An appliance brand wants a round, suction-only robot vacuum cleaner to sell under its own name. The users live in flats with hard floors and thin rugs and want the daily dust gone while they are out. They empty the machine themselves, and often have small children.

It must clean under beds and cupboards, reach along skirting boards, pass over floor strips and take in breakfast crumbs. It must sense contact anywhere on its front half, must not drive down a stair, and must stop its wheels when lifted. Emptying must need no tool. Rooms are between 5 and 40 °C.

The brand reviews the supply contract every year and keeps spares for its service shops. Bought parts must therefore be standard types with a second source, and the battery and the parts that wear must come off with a screwdriver. The brand's existing mains adapter is reused.

The maker moulds plastics and assembles small appliances by hand. Its toolroom can look after very few tools with side actions, and its line has only ordinary power screwdrivers.

| Need | Target or limit |
|---|---|
| Yearly volume | 50,000 |
| Height overall | 90 mm at most |
| Body diameter | 320 mm at most |
| Mass with battery | 2 kg at most |
| Swept width | 270 mm at least |
| Driving speed | 0.25 m/s at least |
| Suction | 0.01 bar |
| Hard floor strip to cross | 3 mm |
| Crumbs to take in | 8 mm |
| Dust held | 0.2 litres, 0.1 kg |
| Battery voltage | 14.4 V nominal |
| Run | 0.8 h at a mean 15 W |
| Recharge | 8 h at most |
| Adapter | 24 V, 0.6 A; plug 5.5 x 2.1, 9.5 long |
| Fan guarding, bin removed | 5.6 mm child's finger probe, IEC 61032 |

---

**What the numbers ask for**

The run needs 15 W × 0.8 h = 12 Wh. At 1.75 kg the robot weighs 17.2 N. Each drive wheel carries 5.6 N, which leaves 6.0 N on a front caster.

The hard case for the drive is the caster, not the wheels. A roller of 9 mm radius meeting a square 3 mm strip needs a push of √(9² − 6²)/6 = 1.1 times its load, or 6.7 N. That is 3.4 N from each wheel. Set down on one wheel, the robot puts all 17.2 N on that tyre.

**Fitting bin, fan and battery under a bed**

From nose to tail the order is caster, battery, inlet, bin, fan. The belly is 10 mm above the floor and the deck at 77.

The bin is stepped. Its front well goes down to z 26, and its rear shelf, at z 53, carries the filter over the fan. A flat bin above the fan would also hold 0.2 litres within 90 mm, but nothing would then keep the dust off the filter's mesh. In the stepped bin it falls into the front well, and air goes down through the filter to the fan.

**Battery**

Four lithium cells would also give 14.4 V in less room, but they need cell-by-cell protection. I take twelve AA NiMH cells of 1,000 mAh: 14.4 Wh, 260 g, in a block of 86 × 49.5 × 29 between the side brushes. A steady 0.23 A charges them, and a thermistor guards the charge. The hatch has two screws.

**A short, open way for crumbs**

The bumper's skirt is 9 mm above the floor, so an 8 mm crumb passes under it. The throat leans back over the scraper's seat and is about 9.8 mm clear at its knee. Behind the inlet a V-shaped rubber blade, 1 mm off the floor, gathers what the 64 mm mouth would miss. A silicone flap closes the bin when the fan stops.

Two side brushes at x ±86 reach 65 mm, so they sweep 2 × (86 + 65) = 302 mm, just wider than the body.

**Suction from a 58 mm wheel**

At 13,000 rpm the impeller's rim runs at π × 0.058 × 13,000/60 = 39.5 m/s, and ρu² is 1.9 kPa. The 1 kPa asked for is 53% of that, which a closed wheel with nine backward blades can plausibly give. A 45 mm wheel would need 89%.

A brushless motor of 9 W drives it directly. The volute stands on two rubber grommets. The intake faces up at the removable bin, so it has a grille whose widest gap is 4.3 mm.

**Wheels that rest on a stop**

Each wheel sits on a trailing arm, 46.5 mm from pivot to axle, with 22° or 17.5 mm of drop. If the springs carried the whole weight, the belly and scraper would sink as the bin fills. Instead the spring puts only 2.4 N on the tyre, so the 5.6 N of weight holds the arm on its upper stop. At full drop the spring still gives about 1.5 N. Thrust tries to pull the arm off its stop, which happens at about 4.5 N per wheel; the strip needs 3.4.

The arm swings about its motor's own axis, so the motor hardly moves as the wheel drops. A moulded hood closes the arm's bearings, carries its stops and spring, and holds a switch that a finger on the arm presses at full drop.

**Gearing**

Three spur stages, 50/16 × 50/12 × 50/12, give 54:1. Two stages would need an 88-tooth last wheel at module 0.5, and its case would hang to 6 mm above the floor.

A 370 motor gives 1.5 W at 5,600 rpm, or 2.6 mN m. Through 54:1 at about 90% per stage, that is 0.10 N m. I rate the wheel at 0.08 N m and 85 rpm, with a peak of 0.2. The strip needs 3.4 N × 31 mm = 0.105 N m, so it is crossed on a short overload.

With 17.2 N on one tyre, the axle bends at 17.2 × 6.7 = 115 N mm about the middle of its inner bush. In its 3.96 mm section that is 19 MPa. In the clip's 3.2 mm groove, where 78 N mm is left, it is 24 MPa. Even four times that in the sharp groove, 96 MPa, is below the 160 MPa or so that mild steel endures in rotation. The bush, 4 × 8, sees about 24 N, or 0.75 MPa.

The axle's inboard end is 6 mm thick, with two flats 4.6 mm apart that drive the wheel. One M3 screw holds the wheel there. At the peak of 0.2 N m the flats' edges press on the ABS hub with 1.5 × 200/(1.93² × 7.2) = 11 MPa, about a quarter of ABS's 40 MPa yield.

The side brushes use the same two cluster gears with a 20-tooth pinion: 43:1, 160 rpm from a 310 motor. One pair of gear tools thus serves all four drives. The fast gears are acetal, the slow ones PA6.

**Feeling walls and stairs**

A 180° bumper has 3.5 mm of travel. Two sprung levers push it out, and their flags enter light barriers under the main board, so the bumper needs no leads. A straight push trips them after about 0.6 mm.

Three infrared sensors look down, at the nose and 79° to each side. The nose sensor is 35 mm ahead of the caster's contact point, which at 0.28 m/s leaves 0.13 s to stop.

**Making it**

At 50,000 a year the housings are injection moulded in ABS: 3 mm for the chassis, which carries everything, and 2 mm for the top shell. Walls are drafted and openings face the draw. Only the top shell needs a slide, for its exhaust slots at the tail. Window, dome and button are polycarbonate. Tyres and brushes are TPE moulded over hard hubs. Gaskets, felt and flap are die-cut. Axles and pivot pins are cold-headed steel; the axles are then grooved and tapped. Motors, bushes, pins, switches and connectors are bought.

**Leads and plugs**

Leads plug into one main board, all but the battery's along its edges. All have 2 mm pitch plugs except the charging jack's. That one has 2.5 mm pitch, so its 24 V fits no other socket. The leads to the top shell are looped, so that it can be lifted 100 mm with them connected.

**Assembly and service**

Wheel arms, brush drives and fan are built on the bench. Ordinary power screwdrivers drive all screws; the maker must add a press for the press fits, a welder for the impeller and the filter's mesh, and soldering irons for the leads. Caster, cliff sensors, throat, scraper and jack go into the chassis first, then brush drives, wheel arms with their hoods, bumper, main board and fan. The top shell closes the case with six screws from below. Battery and brushes follow, and last the bin and lid. Each brush comes off with one screw. The bin lifts out with a pinch.

**Check against the brief**

- Height: met, 81 mm of 90 over the receiver's dome.
- Diameter: met, 291 mm of 320 over the bumper.
- Mass: met on an estimate of 1.75 kg of 2; to be weighed.
- Swept width: met, 302 mm against 270; 5.5 mm past the body at skirting boards.
- Speed: met, 85 rpm × π × 62 mm = 0.28 m/s against 0.25.
- Suction: to be tested.
- 3 mm strip: to be tested. It needs tyre friction of 6.7/11.2 = 0.6. Thin rugs need a test too.
- 8 mm crumbs: to be tested. The way in is 8.5 mm clear or more, except at the caster's cup, 4.5 mm above the floor, and the turning brush arms, which push crumbs aside.
- Dust: the front well holds about 0.16 litres up to the filter's shelf and 0.23 up to the lid's seal. Only about 0.09 litres fit below the flap, at z 44. A heap against it may reduce what the bin takes; to be tested, and the chimney raised if the flap sticks.
- Voltage: met, 12 × 1.2 = 14.4 V.
- Run: 14.4 Wh/15 W = 0.96 h when new. The fan takes 9.4 W, drives and electronics about 5. To be tested, also on an aged pack.
- Recharge: to be tested. Steady charging takes 1.4 × 1,000/230 = 6.1 h.
- Adapter: met for voltage, current (0.23 + 0.1 = 0.33 A of 0.6) and plug pattern. The jack's face is flush with its pocket's wall and its bore 9 mm deep, so 0.5 mm of the 9.5 mm barrel stays out; its contact is to be tested, and a deeper jack used if it fails.
- Finger probe: met, 4.3 mm against 5.6.
- Contact, stairs, stop when lifted: provided for, to be tested. An edge 74 to 81 mm up misses the bumper; the tyres may slip there without a stall, so the controller must sense it by the wheel motors' current.
- Tool-free emptying: met, lid and bin open by hand.
- Battery and wearing parts off with a screwdriver: met. Pack, brushes and scraper come off from below. For a worn tyre the wheel arm comes out first, and one screw then frees the wheel alone. With a press fit on the axle, the whole arm would have to be changed.
- Standard bought parts: met for screws, pins and connectors. Motors, bushes, optical parts, battery pack and filter still need a proven second source.
- Volume: the processes suit it; the time for hand assembly is to be tested.

Weak spots still open:
- The linear charger turns (24 − 12) × 0.23 = 2.8 W into heat with the pack at 12 V, and the 5 V regulator up to 1.9 W more. NiMH cells take a charge from 0 to about 45 °C, so charging in a 40 °C room needs a test, and a switching charger if the pack warms by over 5 K.
- The bumper's springs absorb little of the 0.07 J of a full-speed hit; its stops take the rest and must be sized for it.
- The hood over each wheel drive has an open window for the arm's finger, so it can't keep out all dust and needs a sealing lip.
- The plastic catches and latches need a life test.

design.py (build123d, millimetres) builds the pieces and their assembly, and ends with product, the parts list, where each made piece names the folder of its shop programs. Its other words: bodies: what moves as one, the first standing still; joins: how the copies of a body hold; joints: a tree, each at 0 in the pose drawn; stops: copies that meet at the end of a range; couples: gears, screws, belts and cables; followers: pushed along until they touch; rolls: how it runs on the floor; springs: their two ends; cables: drawn only; order: each copy with the way it comes from, and how far; show: about six seconds of the product at work; along: threaded on before the wire is fixed; bends: pressed aside as the other moves; limbs: a latch, tab or flap that bends as part of its piece; yearly: how many are made in a year; spec: the ratings, loads, sizes and flows of such a product; drives: what moves each axis; tools: tool points with their payload. Part 1 of 4:

FILE: design.py
"""Round suction-only robot vacuum cleaner. It stands on its wheels with the nose toward -y; +x is its own left."""

import functools
import math

from build123d import *


# Moulding and fastening
WALL, THIN, CHASSIS_WALL, BIN_WALL, RIB = 2, 1.6, 3, 2, 1.2
DRAFT, RIB_DRAFT = 1, 0.75
PILOT, CLEAR, BOSS = 2.4, 3.2, 6.4  # for 2.9 thread-forming screws
SMALL_PILOT, SMALL_CLEAR, SMALL_BOSS, SMALL_SINK = 1.8, 2.4, 4.8, 4.6  # for 2.2 thread-forming screws
PIN_FIT, BUSH_FIT, PINION_FIT = 0.04, 0.06, 0.1  # pins in ABS and acetal, bushes in ABS, shafts in PA6; each has a knurl 0.15 high, or is trapped
END_PLAY, BUSH_FLANGE, WASHER = 0.15, 1, 0.5
SIDES = (1, -1)  # left, right

# Body
RADIUS, BELLY = 145, 10
HEIGHT, SEAM, SHOULDER = 77, 32, 8
FLAT_R, CHAMFER_TOP, CREASE_BLEND = 124, 30, 10
NOSE_R, FLANGE_R, FLANGE_Z, SIDE_STOP_X = 130, 138.7, 18, 140.3
FLANGE_POCKETS, FLANGE_POCKET_R, FLANGE_POCKET_DEPTH = ((19.5, 32), (53, 67)), 136, 0.8  # by their bearings from the nose
SPLIT_Y = 6  # the rear's full radius begins here
FACET = ((104, -38), (121, -14))  # crease of the ramp ahead of each wheel
FACET_FRONT, FACET_REAR, FACET_SLOPE = -66, -16, 0.2
TOWERS = [(side * x, y) for side in SIDES for x, y in ((51, -111), (128, 17), (70, 107))]
TOWER_WELL, TOWER_TOP = 9.5, 58
SEAL_WELL, SEAL_TOP = 14.5, 22  # seat of the warranty seal, at the last tower
PAD_D, PAD_Z = 75, 9.6
LABEL, LABEL_Y = (47, 48, 0.2), 93
GATE_Y, GATE_DIMPLE, GATE_PIP = 14.5, 20, 3.6
FLOOR_RIB_Y, FLOOR_RIBS, FLOOR_RIB_TOP = 61, (57, 60.5), 18.5
WIRE_FORK, WIRE_Z, FENCE_X, FENCE_TOP = (56.5, 8), 22, 42, 58
JACK_ANGLE, JACK_WALL, JACK_POCKET, JACK_CEILING, JACK_STEP = -135, 131, 25, 28, (8, 0.8)
JACK_FACE, JACK_Z, JACK_BOARD_Z, JACK_BOARD_R, JACK_SCREW = (9, 11), 22.3, 28.8, 120, 11
JACK_PIN, JACK_PADS = (0, 2.7), ((9.5, 5.5), (7, 5.5))

# Battery and hatch
HATCH_X, HATCH_FRONT, HATCH_REAR = 46.5, -88, -29.5
HATCH_STEPS = ((53, -61, -36), (49, -45, -33))
HATCH_SCREWS, HATCH_EAR, HATCH_SEAT = [(side * 54.5, -48) for side in SIDES], 13.5, 14.2
BAY_X, BAY_FRONT, BAY_REAR, BAY_TOP = 44.2, -81.8, -30.2, 43
PACK, FOAM = (86, 49.5, 29), 3  # twelve flat-topped AA cells, and the sheet for pads and gaskets
BAY_Y = (BAY_FRONT + BAY_REAR) / 2
PACK_PLUG, PLUG_WINDOW, PACK_LEAD, PACK_LOOP_X = (-24.5, -61), (24, 36), (-14, 6), 38

# Inlet and scraper
INLET_X, INLET_FRONT, INLET_REAR = 33.5, -27.5, -13.8
DUCT_X, DUCT_FRONT, DUCT_REAR, DUCT_KNEE = 32, -21.5, -9.8, 13.8
THROAT_WALL, THROAT_LAND, THROAT_FLANGE = 1.4, 3.1, 17
THROAT_SCREWS = [(side * 39, -22) for side in SIDES]
BLADE_KNEE, BLADE_TIP, BLADE_T, BLADE_FOOT, BLADE_Z = (36, -13), (61, -35.6), 1.4, 3.4, 1
PLATE_TIP, PLATE_KNEE, PLATE_Z, PLATE_SEAT = (78.5, -37), (39, -2), 9, 12
PLATE_SCREWS = [(0, -6), *[(side * x, y) for side in SIDES for x, y in ((33, -6), (61.5, -29))]]
SINK_DEPTH = 1.8

# Caster
CASTER_Y, CASTER_R, CASTER_WELL, CASTER_TRAIL, ROLLER_R, ROLLER_W = -103.5, 19.4, 20.3, 10, 9, 16
CUP_LOW, CUP_RIM = 4.5, 9
CUP_WALL, CUP_TOP, CUP_DRAFT, SOCKET_TOP, STEM_TOP = 15, 19, 7, 29, 43
STEM_D, STEM_L, STEM_TIP, STEM_KNURL, STEM_PLAY = 3, 22, 2.6, 7, 0.3
JAW_SEAT, JAW_THROAT, JAW_LIP_Z, JAW_ROOT_Z, JAW_T, JAW_GROOVE, JAW_POCKET_X = 2.05, 1.7, 7.5, 10.6, 1, 1, 11.3  # the axle's snap

# Cliff sensors, by their bearing from the nose
CLIFF_ANGLES, CLIFF_R, WINDOW = (0, 79.3, -79.3), 128.5, (21.5, 7.8)
CLIFF_SEAT, CLIFF_EAR, CLIFF_FLOOR, CLIFF_BOARD_T = 23.1, 1.1, 11.2, 1
CLIFF_SCREWS = [(side * 15, 1.5) for side in SIDES]
OPTO_X, OPTO_Z, OPTO_TILT, LEAD_PITCH = 4.5, 18.5, 10, 2.54
CLIFF_PADS = [(8, y) for y in (-2, 0, 2)]

# Bumper
TRAVEL, ROCK, BUMPER_R, BUMPER_LOW, BUMPER_TOP = 3.5, 1, 144.5, 17.5, 74
STRIP_R, STRIP_Z, STRIP_SCREW_R, STRIP_ANGLES = 134, 14.5, 140.5, (-70, -35, 0, 35, 70)
SKIRT_Z = CUP_RIM  # whatever is too high for the caster's dome meets the bumper
TAB_ANGLES, END_TAB, LINK_Z, END_STOP_Y = (-52, -20, 20, 52), (-9.5, -1.5), 32.5, -11.8
LEVER_AT, LEVER_Z, LEVER_H, LEVER_ANGLE, LEVER_ARM = (27, -116), 44, 6, 23, 3
BARRIER_AT, FLAG_Y, FLAG_GAP, SPRING_SEAT_X = (18, -91.7), -91, 0.7, 8.5  # the flag rests this gap short of the beam's middle
BUMPER_SPRING = (5, 0.4, 9, 22.5)  # outside, wire, coils, free length

# Gears, all
MODULE, SHIFT, BACKLASH = 0.5, 0.3, 0.1
WHEEL_TEETH, PINION_TEETH, DRIVE_TEETH, SWEEP_TEETH = 50, 12, 16, 20
STAGE = MODULE * (WHEEL_TEETH + PINION_TEETH) / 2
FAST_FACE, FAST_L, SLOW_FACE, SLOW_L, OUT_FACE = 2.5, 6.2, 3, 7.5, 4
FAST_AT, SLOW_AT, OUT_AT, GEAR_ROOM = 0.5, 3.5, 7, 11.5  # from the wall that carries the motor
GEAR_PIN, PIN_DEPTH, MOTOR_WALL, MOTOR_D, MOTOR_PILOT, MOTOR_SHAFT, MOTOR_TAPPED = 2, 0.9, 1.8, 24.4, 6.4, 2, 4
DRIVE_SCREW_PAD, BRUSH_SCREW_PAD = 0.2, 0.7  # so that the screws reach only 2 into a 370 motor and 1.5 into a 310
END_BUSH, BRUSH_BUSH = (3, 6, 2.5, 8), (7, 9, 6, 11)  # bore, outside, length, flange

# Wheel modules. A gear case has x along its arm, y up, and z outboard from its seam.
TRACK, TYRE_D, TYRE_W, HUB_D, HUB_FLANGE, BLOCKS = 181, 62, 16, 54, (58, 1), 40
GUARD_R, GUARD_T, GUARD_ANGLES = 33, 1.5, (25, 198)
OPENING = ((80, -11), (116.8, -11), (116.8, 41), (102, 41), (102, 55.5), (80, 55.5))
PIVOT_Y, PIVOT_Z, ARM, DROP, CASE_SEAM = -21, 29, 46.5, 22, 108
CASE_R, CASE_NOSE, CASE_IN, CASE_OUT = 15.5, 14.6, -5.4, 7.7
CASE_SCREWS, CASE_SCREW_Z, CASE_BOSS = ((21.6, -11.5), (59.1, -11.7), (55, 15), (8, 19.2)), 3, 6.6
SLEEVE_R, SLEEVE_END, DRIVE_MOTOR_L, DRIVE_MOTOR_SCREWS = 14, -30.5, 30.8, 17
ENCODER_R, ENCODER_H = 8.2, 5.6
FINGER_R, FINGER_T, FINGER_END, HOOK_R, HOOK_W = 31, 3, -16, 34, 2.4
BUSH_AT, BUSH_L, PIVOT_PIN_AT, GEAR_SEAT = -14.8, 8, 3.2, 3.6
AXLE_SHAFT, AXLE_FLATS, AXLE_END, AXLE_TAPPED, WHEEL_SCREW_AT = 6, 4.6, -22.4, 4, -24  # the wheel's seat and its M3 screw
CLIP = (3.2, 7, 0.6)  # DIN 6799 E-clip: groove, outside, thickness
HOOD_X, HOOD_STEP_X, HOOD_OUT_X, HOOD_FRONT, HOOD_STEP_Y, HOOD_REAR = 78.2, 103.8, 118.6, -38.4, 45, 61.2
HOOD_RIM, HOOD_ROOF, HOOD_ARCH, PIN_ROOM_X = 22, 55, 35.4, 119.7
HOOD_SCREWS, EAR_W, EAR_SOCKET, GUSSET_H = ((73, -39), (123.5, 0), (73, 46)), 9, 1.5, 10
SWITCH_AT, SWITCH_SIZE, SWITCH_HOLES, PLUNGER_X, PLUNGER_TRAVEL = (90.5, -8.2), (20, 10, 6.4), (9.5, 2.1), 5, 1.2
SWITCH_TAGS, SWITCH_TAG = (-8, 0, 8), (0.6, 3.5, 2.8)  # Omron SS pattern: NC, NO and, at the plunger's end, common
ARM_SPRING_X, ARM_SPRING_SPAN = CASE_SEAM - HOOK_W / 2, 61.5  # between the middles of its two pegs
# With its initial tension it puts 2.4 N on a tyre that carries 5.6 N, so the arm stays on its stop up to 4.5 N of thrust
ARM_SPRING = (5, 0.5, 66, 42)  # outside, wire, coils, free length over the hooks
ARM_SPRING_TENSION = 0.8  # newtons, wound into its close coils

# Side brushes
BRUSH_AT, BRUSH_R, BRUSH_PHASES = (86, -72), 65, (-1, 3)
DISH_R, DISH_Z, RECESS_R, RECESS_Z = 29, 14, 14, 16.5
BRUSH_HUB_D, BRUSH_CORE_D, BRUSH_LOW, BRUSH_TOP = 25, 18, 8.5, 15.5
BRUSH_SCREW_Z, BRUSH_SEAT, BRUSH_LUG_Z = 11, 12.4, 11.5
SLEEVE_TIP, TUFT_ROOT, TUFT_W, TUFT_T, ARM_Z, ARM_DROOP = 34, 24, 14, 1.2, 13.5, 15
BRUSH_LID, BRUSH_CASE_R, BRUSH_BOSS, BRUSH_SHAFT, BRUSH_FLATS = 34, 15.2, 12, 6.6, 5.2
BRUSH_BEARINGS = (88, 200, 280)  # from gear to gear, output first
BRUSH_SCREWS, BRUSH_MOTOR_L, BRUSH_MOTOR_SCREWS, BRUSH_MOTOR_TAGS = ((20.5, 14), (-20.5, 28.5), (-7, -23.5)), 18.4, 16, (8, 2.5)

# Fan, all
FAN_Y, FAN_FLOOR, FAN_LID, FAN_MOTOR, FAN_MOTOR_SCREWS = 92, 29.5, 45, (36, 16), 16
IMPELLER_D, IMPELLER_Z, SHROUD_Z, BLADES, EYE_D, FAN_HUB = 58, 33.2, 42.6, 9, 30, (4, 6)
SCROLL, OUTLET_X, OUTLET_Y = (31.5, 36, 40), 16, 34
FAN_SCREWS, FAN_MOUNTS = ((-25, 25), (-18, -35.5), (44, 12)), ((-44, 11.5), (46, -12))
GRILLE_RINGS = (11, 21)  # no gap passes the 5.6 child's finger probe of IEC 61032
GROMMET_LIP, SLEEVE_FLANGE, SLEEVE_L = 1.6, 0.4, 4.8

# Top shell, lid and bin, all
BROW_R, BROW_LOW, BROW_NOTCH = 138.4, 50, 72
LID_Y, LID_R, RECESS_DEPTH, CATCHES, CATCH_W, CATCH_Z = 28, 98, 2.5, (0, 115, -115), 7, 61
SCOOP_W, SCOOP_Y, SCOOP_Z = 36, 117, 64
BIN_X, BIN_FRONT, BIN_REAR, BIN_STEP_Y, BIN_LOW, BIN_SHELF, BIN_TOP = 50, -25.3, 114, 48, 26, 53, 72
GRIP_X, GRIP_FRONT, GRIP_REAR, GRIP_Z, CHIMNEY_TOP = 70, 3, 46, 44, 44
LATCH_Y, LATCH_W, LATCH_T, LATCH_EDGE, LATCH_PLAY = 31, 18, 1.9, 3.4, 0.2  # in line with the two gaskets' combined push
SNAP_Y, SNAP_W, SNAP_L, SNAP_OUT, THUMB_TAB = 12, 10, 14, 2.65, 4.5
SPIGOT_IN, SPIGOT_H, SEAL_T, SEAL_PRESS = 5, 6, 1, 0.25
GASKET_GAP = 2  # the foam is squeezed by 33% on the bin's rests, and by 27% once it has lifted the bin against its latches
FILTER, FILTER_Y, FILTER_Z, FILTER_SEAT, FILTER_RIM, FILTER_SQUEEZE = (70, 52, 8), 77, 58.4, 5, 2, 0.6
PLEATS = 28
FLAP_Y, FLAP_T, FLAP_GAP, KEEPER = 2.6, 0.5, 0.4, (50, 6.4)
FLAP_SCREWS = [(x, FLAP_Y) for x in (-20, 0, 20)]
ROCKER_AT, ROCKER_Z, ROCKER_TAGS = (-66, 68), 69, (3.5, -17)
ROCKER_FORKS, ROCKER_LEAD_Z = [(-76, y) for y in (-8, 43)], 70.5
VENTS, VENT_PITCH, VENT_SIZE, VENT_Z = 13, 6.5, (3, 10), 42
BUTTON_Y, BUTTON_D, BUTTON_STROKE, BUTTON_PLAY, DOME_Y, DOME_D, DOME_TOP = -94, 22, 0.3, 0.4, -122, 10, 81
RECEIVER = (5, 4, 4)
KEY_BOARD, KEY_BOARD_Y, KEY_BOARD_Z = (44, 46), -108, 64
KEY_SCREWS, KEY_PADS = [(side * 17, -104) for side in SIDES], [(18, -99 + 2 * pin) for pin in range(6)]

# Main board, with its JST PH sockets of 2 mm pitch (pins, x, y, turn)
BOARD, BOARD_Y, BOARD_Z, BOARD_T = (120, 66), -67, 53, 1.6
BOARD_SCREWS = [(side * 41, y) for side in SIDES for y in (-44, -77)]
PITCH, PLUG_TOP, WIRE, BEND = 2, 8, 1.1, 3.4
PH_SOCKETS = {
    "left wheel": (7, 55, -45, 90), "right wheel": (7, -55, -45, 270), "keys": (6, 33, -92, 90),
    "left cliff": (3, 55, -62, 90), "right cliff": (3, -55, -62, 90), "nose cliff": (3, -33, -95, 0), "battery": (3, *PACK_PLUG, 90),
    "left brush": (2, 55, -78, 90), "right brush": (2, -55, -78, 90), "fan": (2, 30, -39, 0), "switch": (2, -33, -39, 0),
}
# The jack's lead alone has a JST XH plug, so that its 24 V go into no other socket
SOCKETS = {**PH_SOCKETS, "jack": (2, -20, -39, 0)}
XH_PITCH, XH_SOCKET, XH_PLUG, XH_GRIP = 2.5, (7.4, 5.75), (5.7, 4.1), (7.3, 1)
XH_FLOOR, XH_RIM, XH_PLUG_TOP = 2.3, 7, 9.8


def tan(angle):
    return math.tan(math.radians(angle))


def polar(radius, angle, centre=(0, 0)):
    return centre[0] + radius * math.cos(math.radians(angle)), centre[1] + radius * math.sin(math.radians(angle))


def bearing(start, end):
    return math.degrees(math.atan2(end[1] - start[1], end[0] - start[0]))


def both(points):
    """The points of the left side and their mirror images."""
    return [(side * x, y) for side in SIDES for x, y in points]


def rim(angle, radius):
    """A place on the rim, by its bearing from the nose; its -y points outward."""
    return Rot(0, 0, angle) * Pos(0, -radius)


def spots(place, points):
    return [tuple((place * Pos(*point)).position)[:2] for point in points]


def meshed(phase, teeth, mate_teeth, direction):
    """The turn at which a gear meshes with one that stands at phase and sees it in that direction."""
    return direction + 180 + 180 / mate_teeth + (direction - phase) * teeth / mate_teeth


def train(centres, motor_teeth, output=0):
    """The turns of output, slow gear, fast gear and motor pinion."""
    phases = [output]
    for start, end, teeth in zip(centres, centres[1:], (PINION_TEETH, PINION_TEETH, motor_teeth)):
        phases.append(meshed(phases[-1], WHEEL_TEETH, teeth, bearing(start, end)) % 360)
    return phases


# Sizes that follow from the others
RIDE = math.degrees(math.asin((TYRE_D / 2 - PIVOT_Z) / ARM))
AXLE_Y, AXLE_Z = polar(ARM, RIDE, (PIVOT_Y, PIVOT_Z))
DRIVE_STAGE = MODULE * (WHEEL_TEETH + DRIVE_TEETH) / 2
KINK = math.degrees(math.acos((DRIVE_STAGE**2 + ARM**2 - (2 * STAGE) ** 2) / (2 * DRIVE_STAGE * ARM)))
DRIVE_OUT, DRIVE_FAST = (ARM, 0), polar(DRIVE_STAGE, KINK)
DRIVE_SLOW = polar(STAGE, bearing(DRIVE_FAST, DRIVE_OUT), DRIVE_FAST)
DRIVE_CENTRES = (DRIVE_OUT, DRIVE_SLOW, DRIVE_FAST, (0, 0))
DRIVE_MOTOR_HOLES = [polar(DRIVE_MOTOR_SCREWS / 2, KINK + side * 90) for side in SIDES]
CASE_BACK, COVER_IN = CASE_IN - MOTOR_WALL, CASE_IN + GEAR_ROOM
FINGER_ANGLE = 90 + DROP / 2 - RIDE
HOOK = polar(HOOK_R, 90 + DROP / 2, (PIVOT_Y, PIVOT_Z))
ANCHOR = (HOOK[0] + ARM_SPRING_SPAN, HOOK[1])
HOOK_LOOP = (ARM_SPRING[0] - ARM_SPRING[1]) / 2
CLIP_AT, CLIP_GROOVE_W, HOOD_SEAT = CASE_IN + END_PLAY, CLIP[2] + 0.05, HOOD_RIM + EAR_SOCKET
ARM_STOP = spots(Pos(PIVOT_Y, PIVOT_Z) * Rot(0, 0, RIDE), CASE_SCREWS)[2]
OUT_HUB = GEAR_ROOM - OUT_AT - BUSH_FLANGE - END_PLAY
BRUSH_SLOW = polar(STAGE, BRUSH_BEARINGS[0])
BRUSH_FAST = polar(STAGE, BRUSH_BEARINGS[1], BRUSH_SLOW)
BRUSH_MOTOR = polar(MODULE * (WHEEL_TEETH + SWEEP_TEETH) / 2, BRUSH_BEARINGS[2], BRUSH_FAST)
BRUSH_CENTRES = ((0, 0), BRUSH_SLOW, BRUSH_FAST, BRUSH_MOTOR)
BRUSH_MOTOR_HOLES = [polar(BRUSH_MOTOR_SCREWS / 2, BRUSH_BEARINGS[2] + side * 90, BRUSH_MOTOR) for side in SIDES]
BRUSH_FLOOR = BRUSH_LID - GEAR_ROOM
DECK, RECESS_FLOOR = HEIGHT - WALL, HEIGHT - RECESS_DEPTH
THROAT_TOP, FAN_SEAT, LATCH_Z = BIN_LOW - GASKET_GAP, BIN_SHELF - GASKET_GAP, GRIP_Z - WALL - LATCH_PLAY
SNAP_Z = BIN_TOP - SNAP_L - LATCH_PLAY
FAN_POST = FAN_FLOOR + (THIN - SLEEVE_L - SLEEVE_FLANGE) / 2
BAND_IN, TAB_Z = BUMPER_R - WALL, FLANGE_Z + WALL + 0.2
LEVER_LOW, LEVER_PIN_Z = LEVER_Z - LEVER_H / 2, LEVER_Z + LEVER_H / 2 + STEM_PLAY
LEVER_TIP = polar(BAND_IN + (LEVER_LOW - BUMPER_LOW) * tan(DRAFT) - LEVER_ARM, LEVER_ANGLE - 90)
LEVER_SPRING_L = LEVER_AT[0] - LEVER_ARM / 2 - SPRING_SEAT_X
CLIFFS = [rim(angle, CLIFF_R) for angle in CLIFF_ANGLES]
CLIFF_BOARD_Z = CLIFF_SEAT + CLIFF_EAR
STRIP_SCREWS = [polar(STRIP_SCREW_R, angle - 90) for angle in STRIP_ANGLES]
JACK_SCREWS = [(side * JACK_SCREW, 0) for side in SIDES]
FAN_MOTOR_HOLES = [(side * FAN_MOTOR_SCREWS / 2, 0) for side in SIDES]
FAN, CASTER = Pos(0, FAN_Y), Pos(0, CASTER_Y)


# Sketches


def outline(*points):
    """A polygon; a third number rounds that corner."""
    with BuildSketch() as sketch:
        with BuildLine():
            Polyline([point[:2] for point in points], close=True)
        make_face()
        for x, y, radius in (point for point in points if len(point) > 2 and point[2]):
            fillet(sketch.vertices().sort_by_distance((x, y, 0))[0], radius)
    return sketch.sketch


def symmetric(*points):
    """A polygon from the corners of its left half."""
    return outline(*points, *[(-x, *rest) for x, *rest in reversed(points)])


def panel(x0, x1, y0, y1, radius=0):
    with BuildSketch() as sketch:
        with Locations(((x0 + x1) / 2, (y0 + y1) / 2)):
            RectangleRounded(abs(x1 - x0), abs(y1 - y0), radius) if radius else Rectangle(abs(x1 - x0), abs(y1 - y0))
    return sketch.sketch


def centred(width, length, radius=0, at=(0, 0)):
    return panel(at[0] - width / 2, at[0] + width / 2, at[1] - length / 2, at[1] + length / 2, radius)


def discs(diameter, *points):
    with BuildSketch() as sketch:
        with Locations(*(points or [(0, 0)])):
            Circle(diameter / 2)
    return sketch.sketch


def hull(*circles):
    """The outline of a belt laid anticlockwise round circles (centre, radius)."""
    with BuildSketch() as sketch:
        with BuildLine():
            pairs = list(zip(circles, circles[1:] + circles[:1]))
            normals = [bearing(a, b) - math.degrees(math.acos((ra - rb) / math.dist(a, b))) for (a, ra), (b, rb) in pairs]
            for ((a, ra), (b, rb)), normal, following in zip(pairs, normals, normals[1:] + normals[:1]):
                Line(polar(ra, normal, a), polar(rb, normal, b))
                CenterArc(b, rb, normal, (following - normal) % 360)
        make_face()
    return sketch.sketch


def bar(start, end, width):
    return hull((start, width / 2), (end, width / 2))


def sector(radius, start, end, centre=(0, 0)):
    with BuildSketch() as sketch:
        with BuildLine():
            CenterArc(centre, radius, start, end - start)
            Polyline(polar(radius, end, centre), centre, polar(radius, start, centre))
        make_face()
    return sketch.sketch


def wire_fork(at):
    """Two prongs that take a pair of wires along y."""
    return centred(2 * WIRE + 3, 4, at=at) - centred(2 * WIRE + 0.6, 5, at=at)


def merged(sketches):
    with BuildSketch() as sketch:
        add(list(sketches))
    return sketch.sketch


def paired(sketch):
    """A sketch of the left side together with its mirror image."""
    with BuildSketch() as pair:
        add(sketch)
        mirror(about=Plane.YZ)
    return pair.sketch


def grown(sketch, amount):
    with BuildSketch() as larger:
        add(sketch)
        if amount:
            offset(amount=amount, kind=Kind.INTERSECTION)
    return larger.sketch


def teeth(count):
    """Involute teeth of 20 degrees; pinions are shifted out and wheels in by the same amount."""
    shift = SHIFT if count < WHEEL_TEETH else -SHIFT
    pitch = MODULE * count / 2
    base, tip, root = pitch * math.cos(math.radians(20)), pitch + MODULE * (1 + shift), pitch - MODULE * (1.25 - shift)
    thickness = MODULE * (math.pi / 2 + 2 * shift * tan(20)) - BACKLASH / 2

    def half(radius):
        pressure = math.degrees(math.acos(min(base / radius, 1)))
        return math.degrees(thickness / 2 / pitch + tan(20) - tan(pressure)) - 20 + pressure

    with BuildSketch() as sketch:
        with BuildLine():
            for tooth in range(count):
                angle = 360 * tooth / count
                flanks = [[polar(r, angle + side * half(r)) for r in (root, (root + 2 * tip) / 3, tip)] for side in SIDES]
                for flank in flanks:
                    ThreePointArc(*flank)
                Line(flanks[0][2], flanks[1][2])
                Line(flanks[0][0], polar(root, angle + 360 / count - half(root)))
        make_face()
    return sketch.sketch


# Features: each acts on the part that is being built
CUT, KEEP = Mode.SUBTRACT, Mode.INTERSECT


def prism(sketch, start, end, draft=0, mode=Mode.ADD, on=Plane.XY):
    """Extrudes a sketch from start, where it has its size, to end. A draft narrows it on the way, a negative one widens it."""
    plane, way = on.offset(start), on.z_dir * math.copysign(1, end - start)
    solids = extrude(plane * sketch, abs(end - start), dir=way, mode=Mode.PRIVATE).solids()
    if draft:
        walls = lambda solid: [face for face in solid.faces() if abs(face.normal_at().dot(way)) < 0.5]
        solids = [solid.draft(walls(solid), Plane(plane.origin, z_dir=way), draft) for solid in solids]
    add(solids, mode=mode)


def lathe(*profile, at=((0, 0),), mode=Mode.ADD):
    """Revolves a profile of (radius, z, rounding) about an upright axis at each point."""
    solid = revolve(Plane.XZ * outline(*profile), Axis.Z, mode=Mode.PRIVATE)
    add([Pos(*point) * solid for point in at], mode=mode)


def bosses(points, diameter, root, top, draft=RIB_DRAFT):
    """Round bosses that have their diameter at the top and thicken toward the root."""
    lathe((0, root), (diameter / 2 + abs(top - root) * tan(draft), root), (diameter / 2, top), (0, top), at=points)


def holes(points, diameter, mouth, end, lead=0.0):
    """Straight holes, with a lead-in chamfer at the mouth."""
    entry = [(diameter / 2 + lead, mouth), (diameter / 2, mouth + math.copysign(lead, end - mouth))] if lead else [(diameter / 2, mouth)]
    lathe((0, mouth), *entry, (diameter / 2, end), (0, end), at=points, mode=CUT)


def cored(points, diameter, mouth, end, lead=0.3):
    """Deep holes, which narrow from the mouth so that their pins draw."""
    far = diameter / 2 - (abs(end - mouth) - lead) * tan(RIB_DRAFT)
    lathe((0, mouth), (diameter / 2 + lead, mouth), (diameter / 2, mouth + math.copysign(lead, end - mouth)),
          (far, end), (0, end), at=points, mode=CUT)


def mirrored(piece, plane):
    with BuildPart() as part:
        add(piece.mirror(plane))
    return part.part


ORIGIN = ((0, 0),)


# Chassis and what closes it from below


def ahead_of_split(w=0.0, root=FLANGE_Z, draft=RIB_DRAFT):
    """Side view of all that lies ahead of the step in the rim, or of the inner face of a wall of w there."""
    y = lambda z: SPLIT_Y + w + (z - root) * tan(draft)
    return outline((-2 * RADIUS, 0), (y(0), 0), (y(2 * HEIGHT), 2 * HEIGHT), (-2 * RADIUS, 2 * HEIGHT))


@functools.cache
def hatch_outline(gap=0.0):
    with BuildSketch() as sketch:
        add(panel(-HATCH_X - gap, HATCH_X + gap, HATCH_FRONT - gap, HATCH_REAR + gap, 4.5 + gap))
        for x, front, back in HATCH_STEPS:
            add(panel(-x - gap, x + gap, front - gap, back + gap, 3.5 + gap))
        add(discs(HATCH_EAR + 2 * gap, *HATCH_SCREWS))
        add(discs(2 * (CASTER_WELL + 1.5 - gap), (0, CASTER_Y)), mode=CUT)
    return sketch.sketch


def blade_band(front, back, longer=0.0):
    """A band along the scraper's V, from front to back of its middle line."""
    slope = bearing(BLADE_KNEE, BLADE_TIP)
    tip = polar(longer, slope, BLADE_TIP)
    knee = lambda shift: (BLADE_KNEE[0] + shift * tan(-slope / 2), BLADE_KNEE[1] + shift, 5 + shift)
    left = [knee(front), polar(front, slope + 90, tip), polar(back, slope + 90, tip), knee(back)]
    return symmetric(*left)


def plate_outline(gap=0.0):
    """The scraper's V from the blade's middle line backward."""
    slope = bearing(BLADE_KNEE, BLADE_TIP)
    front = (BLADE_TIP[0] + (PLATE_TIP[1] - BLADE_TIP[1]) / tan(slope), PLATE_TIP[1])
    return grown(symmetric((*BLADE_KNEE, 5), front, (*PLATE_TIP, 0.8), (*PLATE_KNEE, 12)), gap)


def inlet_outline(more=0.0):
    return symmetric((INLET_X + more, INLET_FRONT - more, 4 + more), (INLET_X + more, INLET_REAR + more, 0.6))


def hood_outline(inset=0.0):
    x0, x1, x2 = HOOD_X + inset, HOOD_STEP_X - inset, HOOD_OUT_X - inset
    y0, y1, y2 = HOOD_FRONT + inset, HOOD_STEP_Y - inset, HOOD_REAR - inset
    corner = 2.6 - inset
    return outline((x0, y0, corner), (x2, y0, corner), (x2, y1, corner), (x1, y1), (x1, y2, corner), (x0, y2, corner))


def ramp(rise):
    """The room under the sloping facet ahead of the left wheel."""
    start, end = FACET
    across = Plane((*start, 0), x_dir=(*polar(1, bearing(start, end) - 90), 0), z_dir=(*polar(1, bearing(end, start)), 0))
    low, reach = BELLY + rise, 35
    with BuildPart() as part:
        prism(outline((-5, low - 5 * FACET_SLOPE), (reach, low - 5 * FACET_SLOPE), (reach, low + reach * FACET_SLOPE)), -60, 60, on=across)
        front, back = FACET_FRONT - 4, FACET_REAR + rise
        prism(outline((front, low - 1), (back, low - 1), (back, low - 1 + (back - front) / 4)), 0, RADIUS, mode=KEEP, on=Plane.YZ)
    return part.part


@functools.cache
def bowl(w):
    """The chassis as a full solid (w = 0), or the room that a wall of w leaves in it."""
    floor, thin = BELLY + w, w * THIN / WALL
    slope = (CHAMFER_TOP - BELLY) / (RADIUS - FLAT_R)
    crease, lip = FLAT_R - 0.4 * w, RADIUS - WALL - 0.2
    nose = lambda z: NOSE_R - w + (z - FLANGE_Z) * tan(DRAFT if not w else RIB_DRAFT)
    top = HEIGHT if w else FLANGE_Z + WALL
    with BuildPart() as bumper_room:
        prism(ahead_of_split(w, draft=(1 - w) * RIB_DRAFT), -2 * RADIUS, 2 * RADIUS, on=Plane.YZ)
        lathe((0, 0), (nose(0), 0), (nose(top), top), (0, top), mode=CUT)
    with BuildPart() as flat_nose:
        lathe((crease - 6, floor), (nose(floor), floor, 0 if w else 1), (nose(floor + 7), floor + 7), (crease - 6, floor + 7))
        prism(panel(-RADIUS, RADIUS, FACET_REAR - w, RADIUS), 0, SEAM, mode=CUT)
    with BuildPart() as part:
        if w:
            knee = lip - thin
            lathe((0, floor), (crease, floor, CREASE_BLEND - w), (knee, floor + (knee - crease) * slope), (knee + 0.5, HEIGHT), (0, HEIGHT))
        else:
            lathe((0, floor), (crease, floor, CREASE_BLEND), (RADIUS, CHAMFER_TOP, 3), (RADIUS, SEAM), (lip, SEAM),
                  (lip - 0.05, SEAM + 2.5), (lip - 0.5, SEAM + 3), (0, SEAM + 3))
        add(bumper_room.part, mode=CUT)
        add(flat_nose.part)
        add([ramp(w), ramp(w).mirror(Plane.YZ)], mode=CUT)
        # Round pad under the fan
        pad = PAD_D / 2 - 0.4 * w
        lathe((0, PAD_Z + w), (pad - 3, PAD_Z + w), (pad, floor + 0.1), (pad + 5, floor + 11), (0, floor + 11), at=[(0, FAN_Y)])
        # Brush dishes and the seats of hatch and scraper
        lathe((0, floor - 1), (DISH_R + 3.6, floor - 1), (RECESS_R + w, DISH_Z + w), (RECESS_R + w - 0.1, RECESS_Z + w),
              (0, RECESS_Z + w), at=both([BRUSH_AT]), mode=CUT)
        prism(hatch_outline(0.3 + thin), BELLY - 1, BELLY + WALL + w, mode=CUT)
        prism(discs(10 + 2 * thin, *HATCH_SCREWS), BELLY, HATCH_SEAT + w, mode=CUT)
        prism(plate_outline(0.3 + thin), BELLY - 1, PLATE_SEAT + 1.5 * w, mode=CUT)
        prism(blade_band(-BLADE_T / 2 - 0.2 - thin, BLADE_FOOT + 0.2, 0.2 + thin), BELLY - 1, PLATE_SEAT + 1 + w, mode=CUT)
    return part.part


@functools.cache
def wells(w):
    """The deep hollows of the underside (w = 0), or their bulk with a wall of w."""
    foot = BELLY - 1
    with BuildPart() as part:
        prism(discs(2 * (CASTER_WELL + w), (0, CASTER_Y)), foot, SOCKET_TOP + w, CUP_DRAFT)
        prism(panel(-BAY_X - w, BAY_X + w, BAY_FRONT - w, BAY_REAR + w, 1 + w), foot, BAY_TOP + w, RIB_DRAFT)
        prism(discs(TOWER_WELL + 2 * w, *TOWERS), foot, TOWER_TOP - WALL + w, DRAFT)
        prism(discs(SEAL_WELL + 2 * w, TOWERS[-1]), foot, SEAL_TOP + w, DRAFT)
        for out, higher in ((0, 0), JACK_STEP):
            pocket = panel(-JACK_POCKET / 2 - w, JACK_POCKET / 2 + w, -20, w - out)
            prism(rim(JACK_ANGLE, JACK_WALL) * pocket, foot, JACK_CEILING + higher + w, DRAFT)
    return part.part


def cliff_shafts(wall=0.0):
    return merged(place * centred(WINDOW[0] + 0.2 + 2 * wall, WINDOW[1] + 0.2 + 2 * wall, 0.4 + wall) for place in CLIFFS)


def jack_port():
    half = JACK_FACE[0] / 2 + 0.15
    with BuildPart() as part:
        prism(panel(-half, half, -0.4, 8), JACK_BOARD_Z - JACK_FACE[1] - 0.2, SEAM, -RIB_DRAFT)
    return rim(JACK_ANGLE, JACK_WALL) * part.part


def throat_back(gap=0.0):
    """Side view of the throat from its knee up, where it leans back over the scraper."""
    front, rear, land = INLET_FRONT + 0.8, DUCT_REAR + THROAT_LAND + gap, THROAT_TOP - THROAT_WALL
    return outline((front, DUCT_KNEE), (INLET_REAR + gap, DUCT_KNEE), (rear, land), (rear, THROAT_TOP), (DUCT_FRONT - THROAT_LAND, THROAT_TOP),
                   (DUCT_FRONT - THROAT_LAND, THROAT_TOP - WALL), (front, THROAT_FLANGE + WALL))


@functools.cache
def interior():
    """All that lies above the middle of the chassis's wall."""
    with BuildPart() as part:
        prism(panel(-RADIUS - 30, RADIUS + 30, -RADIUS - 30, RADIUS + 30), FLANGE_Z + 1, HEIGHT)
        prism(ahead_of_split(), -2 * RADIUS, 2 * RADIUS, mode=KEEP, on=Plane.YZ)
        add(bowl(1))
    return part.part


def horseshoe(radius):
    return bar((0, FLOOR_RIB_Y), (0, RADIUS + 10), 2 * radius)


@functools.cache
def make_chassis():
    foot = BELLY - 1
    hood_screws, lever_posts = both(HOOD_SCREWS), both([LEVER_AT])
    brush_screws = both(spots(Pos(*BRUSH_AT), BRUSH_SCREWS))
    cliff_screws = [spot for place in CLIFFS for spot in spots(place, CLIFF_SCREWS)]
    jack_screws, fan_mounts = spots(rim(JACK_ANGLE, JACK_BOARD_R), JACK_SCREWS), spots(FAN, FAN_MOUNTS)
    with BuildPart() as fittings:  # all that stands on the floor
        # Curbs under the hoods, with the saddles of the wheel arms
        prism(hood_outline() - hood_outline(THIN), HOOD_RIM, foot, -RIB_DRAFT)
        prism(discs(2 * SLEEVE_R + 0.4, (PIVOT_Y, PIVOT_Z)), HOOD_X - 1, HOOD_X + 3, mode=CUT, on=Plane.YZ)
        prism(panel(HOOD_OUT_X - THIN + 0.3, PIN_ROOM_X - 0.4, PIVOT_Y - 1.8, PIVOT_Y + 1.8), PIVOT_Z - 1, foot, -RIB_DRAFT)
        prism(discs(4.2, (PIVOT_Y, PIVOT_Z)), HOOD_OUT_X - 3, HOOD_OUT_X + 3, mode=CUT, on=Plane.YZ)
        prism(wire_fork(WIRE_FORK), WIRE_Z + 4, foot, -RIB_DRAFT)
        mirror(about=Plane.YZ)
        # A double rib round the rear floor, and low ribs within it
        for radius in FLOOR_RIBS:
            prism(horseshoe(radius + RIB) - horseshoe(radius), FLOOR_RIB_TOP, foot, -RIB_DRAFT)
        arch = discs(62 + 2 * RIB, (0, FLOOR_RIB_Y)) + panel(-RIB / 2, RIB / 2, 0,
            FLOOR_RIB_Y) + panel(-RADIUS, RADIUS, FLOOR_RIB_Y - RIB, FLOOR_RIB_Y)
        prism((arch - discs(62, (0, FLOOR_RIB_Y))) & horseshoe(FLOOR_RIBS[0] + RIB / 2) & panel(-RADIUS, RADIUS, 0, FLOOR_RIB_Y),
              BELLY + 6, foot, -RIB_DRAFT)
        # Screw bosses and posts
        bosses(hood_screws, BOSS, foot, HOOD_SEAT)
        bosses(brush_screws, BOSS, foot, BRUSH_LID - WALL)
        prism(paired(bar(brush_screws[2], polar(NOSE_R - 1.5, bearing((0, 0), brush_screws[2])), 2)), BRUSH_LID - WALL, foot, -RIB_DRAFT)
        bosses(lever_posts, BOSS, foot, LEVER_LOW - 0.1)
        bosses(THROAT_SCREWS, SMALL_BOSS, foot, THROAT_FLANGE)
        bosses(PLATE_SCREWS, SMALL_BOSS, foot, PLATE_SEAT + 7.2)
        bosses(HATCH_SCREWS, BOSS, foot, HATCH_SEAT + 10)
        bosses(cliff_screws, SMALL_BOSS, foot, CLIFF_SEAT)
        bosses(jack_screws, SMALL_BOSS, foot, JACK_BOARD_Z)
        bosses(fan_mounts, BOSS, foot, FAN_POST)
        bosses(BOARD_SCREWS, BOSS, BAY_TOP + 1, BOARD_Z)
        bosses([(0, CASTER_Y)], BOSS, SOCKET_TOP + 1, STEM_TOP)
        # A fence behind the main board keeps its leads from under the bin's well as the case is closed
        prism(panel(-FENCE_X, FENCE_X, BAY_REAR - 0.2, BAY_REAR + 0.8), FENCE_TOP, BAY_TOP + 1, -RIB_DRAFT)
        # Pockets for the bumper's springs
        seat = panel(SPRING_SEAT_X - 1.5, SPRING_SEAT_X + 4, CASTER_Y - 4.1, CASTER_Y + 4.1) - panel(SPRING_SEAT_X,
            SPRING_SEAT_X + 5, CASTER_Y - 2.8, CASTER_Y + 2.8)
        prism(paired(seat), LEVER_Z + 3.5, SOCKET_TOP + 1, -RIB_DRAFT)
        prism(paired(panel(SPRING_SEAT_X - 1, SPRING_SEAT_X + 3.5, CASTER_Y - 0.6, CASTER_Y + 0.6)), LEVER_Z - 2.6, SOCKET_TOP + 1, -RIB_DRAFT)
        add(wells(WALL))
        add(interior(), mode=KEEP)
    with BuildPart() as flange:  # its edge stops the bumper from the front and the sides, and two lugs stop a pull on its ends
        lathe((NOSE_R - 1, FLANGE_Z), (FLANGE_R, FLANGE_Z), (FLANGE_R, FLANGE_Z + WALL), (NOSE_R - 1, FLANGE_Z + WALL))
        prism(paired(panel(FLANGE_R - 2, SIDE_STOP_X, -5, -0.5)), FLANGE_Z, FLANGE_Z + WALL)
        prism(paired(panel(NOSE_R + 1, FLANGE_R - 1, END_STOP_Y - 3, END_STOP_Y)), FLANGE_Z + WALL, TAB_Z + WALL)
        pockets = merged(sector(FLANGE_POCKET_R, start - 90, end - 90) for start, end in FLANGE_POCKETS)
        prism(paired(pockets), FLANGE_Z, FLANGE_Z + FLANGE_POCKET_DEPTH, mode=CUT)
        prism(ahead_of_split(), -2 * RADIUS, 2 * RADIUS, mode=KEEP, on=Plane.YZ)
        prism(discs(14, *[polar(STRIP_SCREW_R + 0.5, angle - 90) for angle in STRIP_ANGLES]), 0, SEAM, mode=CUT)  # room for the bumper's bosses
    with BuildPart() as part:
        add(bowl(0))
        add(bowl(CHASSIS_WALL), mode=CUT)
        add(flange.part)
        add(fittings.part)
        # The lip ends short of the top shell's end walls
        prism(panel(-RADIUS, RADIUS, 0, SPLIT_Y + CHASSIS_WALL + 0.5) - discs(2 * (NOSE_R - CHASSIS_WALL) - 2), SEAM, SEAM + 4, mode=CUT)
        # Cliff sensors' shafts
        prism(cliff_shafts(1), FLANGE_Z + 1, CLIFF_SEAT, RIB_DRAFT)
        prism(cliff_shafts(1), FLANGE_Z + 1, BELLY, RIB_DRAFT)
        prism(cliff_shafts(), BELLY, CLIFF_SEAT + 1, -RIB_DRAFT, CUT)
        add(wells(0), mode=CUT)
        # Openings
        prism(paired(outline(*[(x, y, 0.6) for x, y in OPENING])), foot, BELLY + CHASSIS_WALL + 0.5, mode=CUT)
        prism(inlet_outline(0.2), foot, THROAT_FLANGE, mode=CUT)
        prism(throat_back(0.2) & panel(INLET_REAR - 1, 0, 0, THROAT_FLANGE), -INLET_X - 0.2, INLET_X + 0.2, mode=CUT, on=Plane.YZ)
        # Finger and thumb reach both ends of the battery's plug here
        prism(centred(*PLUG_WINDOW, 3, PACK_PLUG), BAY_TOP - 1, BAY_TOP + 3, mode=CUT)
        holes(both([BRUSH_AT]), BRUSH_BOSS + 0.4, RECESS_Z + CHASSIS_WALL, RECESS_Z - 1, 0.4)
        add(jack_port(), mode=CUT)
        # Label recess and gate dimple
        prism(centred(LABEL[0] + 0.6, LABEL[1] + 0.6, 3.3, (0, LABEL_Y)), foot, PAD_Z + LABEL[2], mode=CUT)
        lathe((2, foot), (GATE_DIMPLE / 2 + 1, foot), (GATE_DIMPLE / 2 - 0.5, BELLY + 0.5), (2, BELLY + 0.5), at=[(0, GATE_Y)], mode=CUT)
        bosses([(0, GATE_Y)], GATE_PIP, BELLY + 0.1, PAD_Z, 10)
        # Screw holes
        holes(TOWERS, CLEAR, TOWER_TOP, TOWER_TOP - 3)
        cored(hood_screws, PILOT, HOOD_SEAT, HOOD_SEAT - 8.2)
        cored(brush_screws, PILOT, BRUSH_LID - WALL, BELLY + 5)
        pin_end = LEVER_PIN_Z - STEM_L
        cored(lever_posts, STEM_D + 0.25, LEVER_LOW - 0.1, pin_end + STEM_KNURL)
        holes(lever_posts, STEM_TIP - PIN_FIT, pin_end + STEM_KNURL, pin_end)
        cored(lever_posts, STEM_TIP - 0.4, pin_end, BELLY + 4, 0.1)
        cored(THROAT_SCREWS, SMALL_PILOT, THROAT_FLANGE, BELLY + 1.6)
        cored(PLATE_SCREWS, SMALL_PILOT, PLATE_SEAT, PLATE_SEAT + 6)
        cored(HATCH_SCREWS, PILOT, HATCH_SEAT, HATCH_SEAT + 8.6)
        cored(cliff_screws, SMALL_PILOT, CLIFF_SEAT, BELLY + 6.5)
        cored(jack_screws, SMALL_PILOT, JACK_BOARD_Z, JACK_BOARD_Z - 7)
        cored(fan_mounts, PILOT, FAN_POST, BELLY + 3)
        cored(BOARD_SCREWS, PILOT, BOARD_Z, BAY_TOP + 1.6)
        cored([(0, CASTER_Y)], STEM_D + 0.5, STEM_TOP, SOCKET_TOP - 1)
    return part.part


def make_hatch():
    seat = HATCH_SEAT - THIN
    with BuildPart() as part:
        prism(hatch_outline(), BELLY, BELLY + WALL)
        prism(discs(9.4, *HATCH_SCREWS), BELLY + 1, HATCH_SEAT)
        holes(HATCH_SCREWS, 6.4, BELLY, seat)
        holes(HATCH_SCREWS, CLEAR, seat, HATCH_SEAT)
    return part.part


def make_scraper_plate():
    with BuildPart() as part:
        prism(plate_outline() - blade_band(-3, BLADE_T / 2, 0.2), PLATE_Z, PLATE_SEAT)
        holes(PLATE_SCREWS, SMALL_SINK, PLATE_Z, PLATE_Z + SINK_DEPTH)
        holes(PLATE_SCREWS, SMALL_CLEAR, PLATE_Z, PLATE_SEAT)
    return part.part


def make_scraper_blade():
    """A rubber fin whose foot is squeezed between the plate and the chassis."""
    with BuildPart() as part:
        prism(blade_band(-BLADE_T / 2, BLADE_FOOT), PLATE_SEAT, PLATE_SEAT + 1.25)
        prism(blade_band(-BLADE_T / 2, BLADE_T / 2), PLATE_SEAT, BLADE_Z, DRAFT)
    return part.part


def duct_outline(more=0.0):
    """The air way where throat, gasket and bin meet."""
    return panel(-DUCT_X - more, DUCT_X + more, DUCT_FRONT - more, DUCT_REAR + more, 1 + more)


def throat_mouth():
    """The lower part of the air way, with its leaning front wall."""
    top = symmetric((DUCT_X - 0.2, DUCT_FRONT, 1.2), (DUCT_X - 0.2, INLET_REAR - THROAT_WALL - 0.6, 0.5))
    with BuildPart() as part:
        loft([Pos(0, 0, BELLY) * inlet_outline(-THROAT_WALL), Pos(0, 0, DUCT_KNEE) * inlet_outline(-THROAT_WALL - 0.06),
              Pos(0, 0, THROAT_TOP) * top], ruled=True)
    return part.part


def throat_flare():
    """The upper part of the air way: its rear wall leans further than the front one, so that it widens toward the bin."""
    knee = INLET_REAR - THROAT_WALL - 0.1
    with BuildPart() as part:
        prism(outline((knee, DUCT_KNEE), (DUCT_REAR, THROAT_TOP), (knee - 3, THROAT_TOP)), -INLET_X, INLET_X, on=Plane.YZ)
        prism(centred(2 * DUCT_X, RADIUS), THROAT_TOP, BELLY, RIB_DRAFT, KEEP)
    return part.part

def throat_collar():
    """The throat above its flange as a full solid, before front and rear are made to lean."""
    with BuildPart() as part:
        prism(panel(-DUCT_X - THROAT_LAND, DUCT_X + THROAT_LAND, INLET_FRONT, DUCT_REAR + THROAT_LAND - 0.05, 4), THROAT_TOP, THROAT_FLANGE, -DRAFT)
    return part.part


def make_throat():
    ears = THROAT_SCREWS[0][0] + 4.5
    with BuildPart() as part:
        prism(panel(-INLET_X, INLET_X, INLET_FRONT, 0, 4), BELLY, THROAT_FLANGE, -RIB_DRAFT)
        add(throat_collar())
        prism(throat_back(), -ears, ears, mode=KEEP, on=Plane.YZ)
        prism(inlet_outline(), BELLY, THROAT_FLANGE, -RIB_DRAFT)
        prism(panel(-ears, ears, INLET_FRONT - 0.3, INLET_REAR + WALL, 3), THROAT_FLANGE, THROAT_FLANGE + WALL)
        add([throat_mouth(), throat_flare()], mode=CUT)
        holes(THROAT_SCREWS, SMALL_CLEAR, THROAT_FLANGE, THROAT_FLANGE + WALL)
    return part.part


def make_label():
    with BuildPart() as part:
        prism(centred(LABEL[0], LABEL[1], 3), 0, LABEL[2])
    return part.part


def make_battery_pad():
    with BuildPart() as part:
        prism(centred(24, 8, 2), 0, FOAM)
    return part.part


# Caster


def cup_body(w, top=CUP_WALL):
    """The caster cup as a full solid (w = 0), or the room that a wall of w leaves in it."""
    edge = (CASTER_R - 1.25 * w, CUP_RIM + 0.6 * w)
    with BuildPart() as part:
        with BuildSketch(Plane.XZ):
            with BuildLine():
                TangentArc((0, CUP_LOW + w), edge, tangent=(1, 0))
                Polyline(edge, (edge[0] - (top - edge[1]) * tan(-DRAFT if w else CUP_DRAFT), top), (0, top), (0, CUP_LOW + w))
            make_face()
        revolve(axis=Axis.Z)
    return part.part


def roller_well(w=0.0):
    with BuildPart() as part:
        prism(panel(-ROLLER_W / 2 - 0.6 - w, ROLLER_W / 2 + 0.6 + w, -0.5 - w, 2 * CASTER_R, 2 + w), CUP_LOW - 1, CUP_TOP + w, DRAFT)
    return part.part


def axle_slots():
    """Keyholes into which the roller's axle snaps. A groove round each sets two jaws free, whose lips spring apart."""
    jaws = centred(2 * (JAW_POCKET_X - JAW_GROOVE), JAW_SEAT + 2 * JAW_T, at=(0, CASTER_TRAIL))
    mouth = JAW_THROAT / 2 + (JAW_LIP_Z - CUP_LOW) * tan(25)
    keyhole = discs(JAW_SEAT, (0, ROLLER_R)) + symmetric((mouth, CUP_LOW), (JAW_THROAT / 2, JAW_LIP_Z), (JAW_SEAT / 2, ROLLER_R))
    with BuildPart() as part:
        prism(grown(jaws, JAW_GROOVE), JAW_ROOT_Z, CUP_LOW, -RIB_DRAFT)
        prism(jaws, JAW_ROOT_Z, CUP_LOW, RIB_DRAFT, CUT)
        prism(Pos(CASTER_TRAIL, 0) * keyhole, -JAW_POCKET_X, JAW_POCKET_X, on=Plane.YZ)
    return part.part


def make_caster_cup():
    boss_top = SOCKET_TOP - 0.5
    with BuildPart() as part:
        add(roller_well(THIN))
        seats = centred(26, JAW_SEAT + 2 * (JAW_T + JAW_GROOVE + THIN), 1, (0, CASTER_TRAIL))
        prism(seats, CUP_LOW, JAW_ROOT_Z + THIN, DRAFT)  # they roof the grooves round the axle's jaws
        add(cup_body(0, SOCKET_TOP), mode=KEEP)
        add(cup_body(0) - cup_body(THIN))
        bosses(ORIGIN, BOSS, CUP_LOW + 1, boss_top)
        add([roller_well(), axle_slots()], mode=CUT)
        pin_end = STEM_TOP + STEM_PLAY - STEM_L
        holes(ORIGIN, STEM_TIP - PIN_FIT, boss_top, pin_end, 0.3)
        holes(ORIGIN, STEM_TIP - 0.4, pin_end, CUP_TOP + 1.6)
    return part.part


def make_caster_roller():
    """A barrel, cored from both ends."""
    half = ROLLER_W / 2
    with BuildPart() as part:
        with BuildSketch(Plane.XZ) as section:
            with BuildLine():
                ThreePointArc((ROLLER_R - 1.3, -half), (ROLLER_R, 0), (ROLLER_R - 1.3, half))
                core = [(ROLLER_R - 2.9, half), (ROLLER_R - 3.1, 1), (2.9, 1), (2.7, half), (1.4, half), (1.1, half - 0.3)]
                Polyline((ROLLER_R - 1.3, half), *core, *[(r, -z) for r, z in reversed(core)], (ROLLER_R - 1.3, -half))
            make_face()
            fillet(section.vertices().group_by(Axis.X)[-1], 0.8)
        revolve(axis=Axis.Z)
    return part.part


def make_pivot_pin():
    """The caster's stem and the pivot of each bumper lever. Its tip is stepped down, so that the knurl passes the bearings untouched."""
    tip, step = STEM_TIP / 2, STEM_KNURL - STEM_L
    with BuildPart() as part:
        lathe((0, -STEM_L), (tip - 0.2, -STEM_L), (tip, -STEM_L + 0.5), (tip, step), (STEM_D / 2, step + 0.4),
              (STEM_D / 2, 0, 0.15), (2.8, 0, 0.2), (2.8, 1.2, 0.4), (0, 1.2))
    return part.part


# Cliff sensors


def window_outline(inset=0.0):
    return centred(WINDOW[0] - 2 * inset, WINDOW[1] - 2 * inset, max(0.4 - inset, 0))


def cliff_flange():
    return panel(-18, 18, -4.6, 4.2, 2.5)


def make_cliff_window():
    """An infrared-clear cup that hangs in the chassis by its flange."""
    with BuildPart() as part:
        prism(window_outline(), BELLY, CLIFF_SEAT, -RIB_DRAFT)
        prism(cliff_flange(), CLIFF_SEAT, CLIFF_BOARD_Z)
        prism(window_outline(1.1), CLIFF_FLOOR, CLIFF_BOARD_Z, -RIB_DRAFT, CUT)
        prism(paired(centred(4.4, 4, 0.4, (OPTO_X, 0))), BELLY, BELLY + 0.1, mode=CUT)  # polished panes
        holes(CLIFF_SCREWS, SMALL_CLEAR, CLIFF_SEAT, CLIFF_BOARD_Z)
    return part.part


def make_cliff_baffle():
    """A black web that keeps the emitter's light from the receiver."""
    inner = WINDOW[0] / 2 - 1.3
    with BuildPart() as part:
        prism(centred(1.4, WINDOW[1] - 2.5), CLIFF_FLOOR, CLIFF_BOARD_Z - 0.1, RIB_DRAFT)
        prism(centred(2 * inner, WINDOW[1] - 2.5), CLIFF_FLOOR, CLIFF_FLOOR + RIB)
        holes([(side * OPTO_X * 0.85, 0) for side in SIDES], 3.4, CLIFF_FLOOR, CLIFF_FLOOR + RIB)
    return part.part


def make_cliff_board():
    with BuildPart() as part:
        prism(cliff_flange(), 0, CLIFF_BOARD_T)
        holes(CLIFF_SCREWS, SMALL_CLEAR, 0, CLIFF_BOARD_T)
    return part.part


# Bumper


def band_radius(z):
    return BUMPER_R + (z - BUMPER_LOW) * tan(DRAFT)


def link_outline():
    x, y = LEVER_AT
    return paired(bar((x, y), (x, -RADIUS), 12.5)) & discs(2 * BAND_IN + 1.5)


def tab_outline():
    """The end tabs lie wholly behind the side cliff sensors' shafts, wherever the bumper stands, and so cannot hook on them."""
    inner = STRIP_R + 0.5
    tabs = [rim(angle, BAND_IN) * panel(-6, 6, -0.8, BAND_IN - inner, 0.5) for angle in TAB_ANGLES]
    return merged([*tabs, paired(panel(inner, BAND_IN + 0.8, *END_TAB, 0.5))])


def link_pads():
    """Flats on the band under the links, which draw downward."""
    with BuildPart() as part:
        lathe((BAND_IN - 0.3, BUMPER_LOW), (BAND_IN + 1, BUMPER_LOW), (BAND_IN + 1, LINK_Z), (BAND_IN - 0.5, LINK_Z))
        prism(link_outline(), LINK_Z, BUMPER_LOW, RIB_DRAFT, KEEP)
    return part.part


@functools.cache
def make_bumper():
    x, y = LEVER_AT
    top = band_radius(BUMPER_TOP)
    with BuildPart() as part:
        lathe((BAND_IN, BUMPER_LOW), (BUMPER_R, BUMPER_LOW), (top, BUMPER_TOP, 1.5), (top - WALL, BUMPER_TOP))
        prism(outline((-0.8, 0), (0, BUMPER_TOP - 1.5), (-0.1, HEIGHT), (2 * RADIUS, HEIGHT), (2 * RADIUS, 0)),
              -2 * RADIUS, 2 * RADIUS, mode=CUT, on=Plane.YZ)
        # Bosses for the strip, tabs that ride on the chassis's flange, and slotted links
        bosses(STRIP_SCREWS, SMALL_BOSS, BUMPER_LOW, BUMPER_LOW + 7.5)
        prism(tab_outline(), TAB_Z, TAB_Z + WALL)
        prism(link_outline(), LINK_Z, LINK_Z + 2.5)
        add(link_pads())
        prism(paired(bar((x, y - 0.2), (x, y - TRAVEL - 0.6), BOSS + 0.8)), LINK_Z, LINK_Z + 2.5, mode=CUT)
        cored(STRIP_SCREWS, SMALL_PILOT, BUMPER_LOW, BUMPER_LOW + 7.5)
    return part.part


def make_bumper_strip():
    reliefs = merged(place * symmetric((12.5, -11, 3), (17, -4.5)) for place in CLIFFS)
    with BuildPart() as part:
        lathe((STRIP_R, STRIP_Z), (BUMPER_R - THIN, STRIP_Z), (BUMPER_R - THIN + 0.1, SKIRT_Z), (BUMPER_R - 0.15, SKIRT_Z, 0.6),
              (BUMPER_R, BUMPER_LOW), (STRIP_R, BUMPER_LOW))
        prism(panel(-RADIUS, RADIUS, -0.5, RADIUS), 0, SEAM, mode=CUT)
        prism(reliefs - discs(6.6, STRIP_SCREWS[2]) + merged(place * panel(-17, 17, -4.5, 0) for place in CLIFFS), 0, SEAM, mode=CUT)
        holes(STRIP_SCREWS, SMALL_SINK, STRIP_Z, STRIP_Z + SINK_DEPTH)
        holes(STRIP_SCREWS, SMALL_CLEAR, STRIP_Z, BUMPER_LOW)
    return part.part


def make_bumper_lever():
    """Its nose presses on the bumper; its tail has the spring's peg and the flag, black to stop infrared. Turned over, it serves the other side."""
    tip = (LEVER_TIP[0] - LEVER_AT[0], LEVER_TIP[1] - LEVER_AT[1])
    tail, flag = FLAG_Y - LEVER_AT[1], BARRIER_AT[0] + FLAG_GAP - LEVER_AT[0]
    with BuildPart() as part:
        arms = bar((0, 0), tip, LEVER_ARM) + centred(LEVER_ARM, tail + 0.75, at=(0, (tail + 0.75) / 2)) + panel(flag, 0, tail - 0.75, tail + 0.75)
        prism(arms + discs(7) + discs(2 * LEVER_ARM, tip), -LEVER_H / 2, LEVER_H / 2)
        prism(discs(3.6, (CASTER_Y - LEVER_AT[1], 0)), 0, -LEVER_ARM / 2 - 3, 3, on=Plane.YZ)
        holes(ORIGIN, STEM_D + 0.25, LEVER_H / 2, -LEVER_H / 2)
        holes([tip], LEVER_ARM, LEVER_H / 2, -LEVER_H / 2)
    return part.part


def coil(outer, wire, length):
    with BuildPart() as part:
        prism(discs(outer) - discs(outer - 2 * wire), 0, length)
    return part.part


def make_bumper_spring():
    return coil(*BUMPER_SPRING[:2], LEVER_SPRING_L)


# Gears, shared by the wheel and brush drives and greased at assembly


def cluster(face, length):
    with BuildPart() as part:
        prism(teeth(WHEEL_TEETH), 0, face)
        prism(teeth(PINION_TEETH), face, length)
        prism(discs(20) - discs(8.5), face, face - 1, 10, CUT)
        holes(ORIGIN, GEAR_PIN + 0.2, 0, length, 0.3)
    return part.part


def make_fast_gear():
    return cluster(FAST_FACE, FAST_L)


def make_slow_gear():
    return cluster(SLOW_FACE, SLOW_L)


def pinion(count):
    """Pressed on its motor's knurled shaft."""
    with BuildPart() as part:
        prism(teeth(count), 0, 3)
        holes(ORIGIN, MOTOR_SHAFT - PINION_FIT, 0, 3, 0.3)
    return part.part


def make_drive_pinion():
    return pinion(DRIVE_TEETH)


def make_brush_pinion():
    return pinion(SWEEP_TEETH)


def make_axle_gear():
    with BuildPart() as part:
        prism(teeth(WHEEL_TEETH), 0, OUT_FACE)
        prism(discs(20), OUT_FACE, WALL, 5, CUT)
        bosses(ORIGIN, 8.5, WALL, OUT_HUB, 5)
        holes(ORIGIN, GEAR_SEAT - PIN_FIT, 0, OUT_HUB, 0.3)
    return part.part


def shaft_end(play=0.0):
    return discs(BRUSH_SHAFT + play) & centred(BRUSH_FLATS + play, 2 * BRUSH_SHAFT)
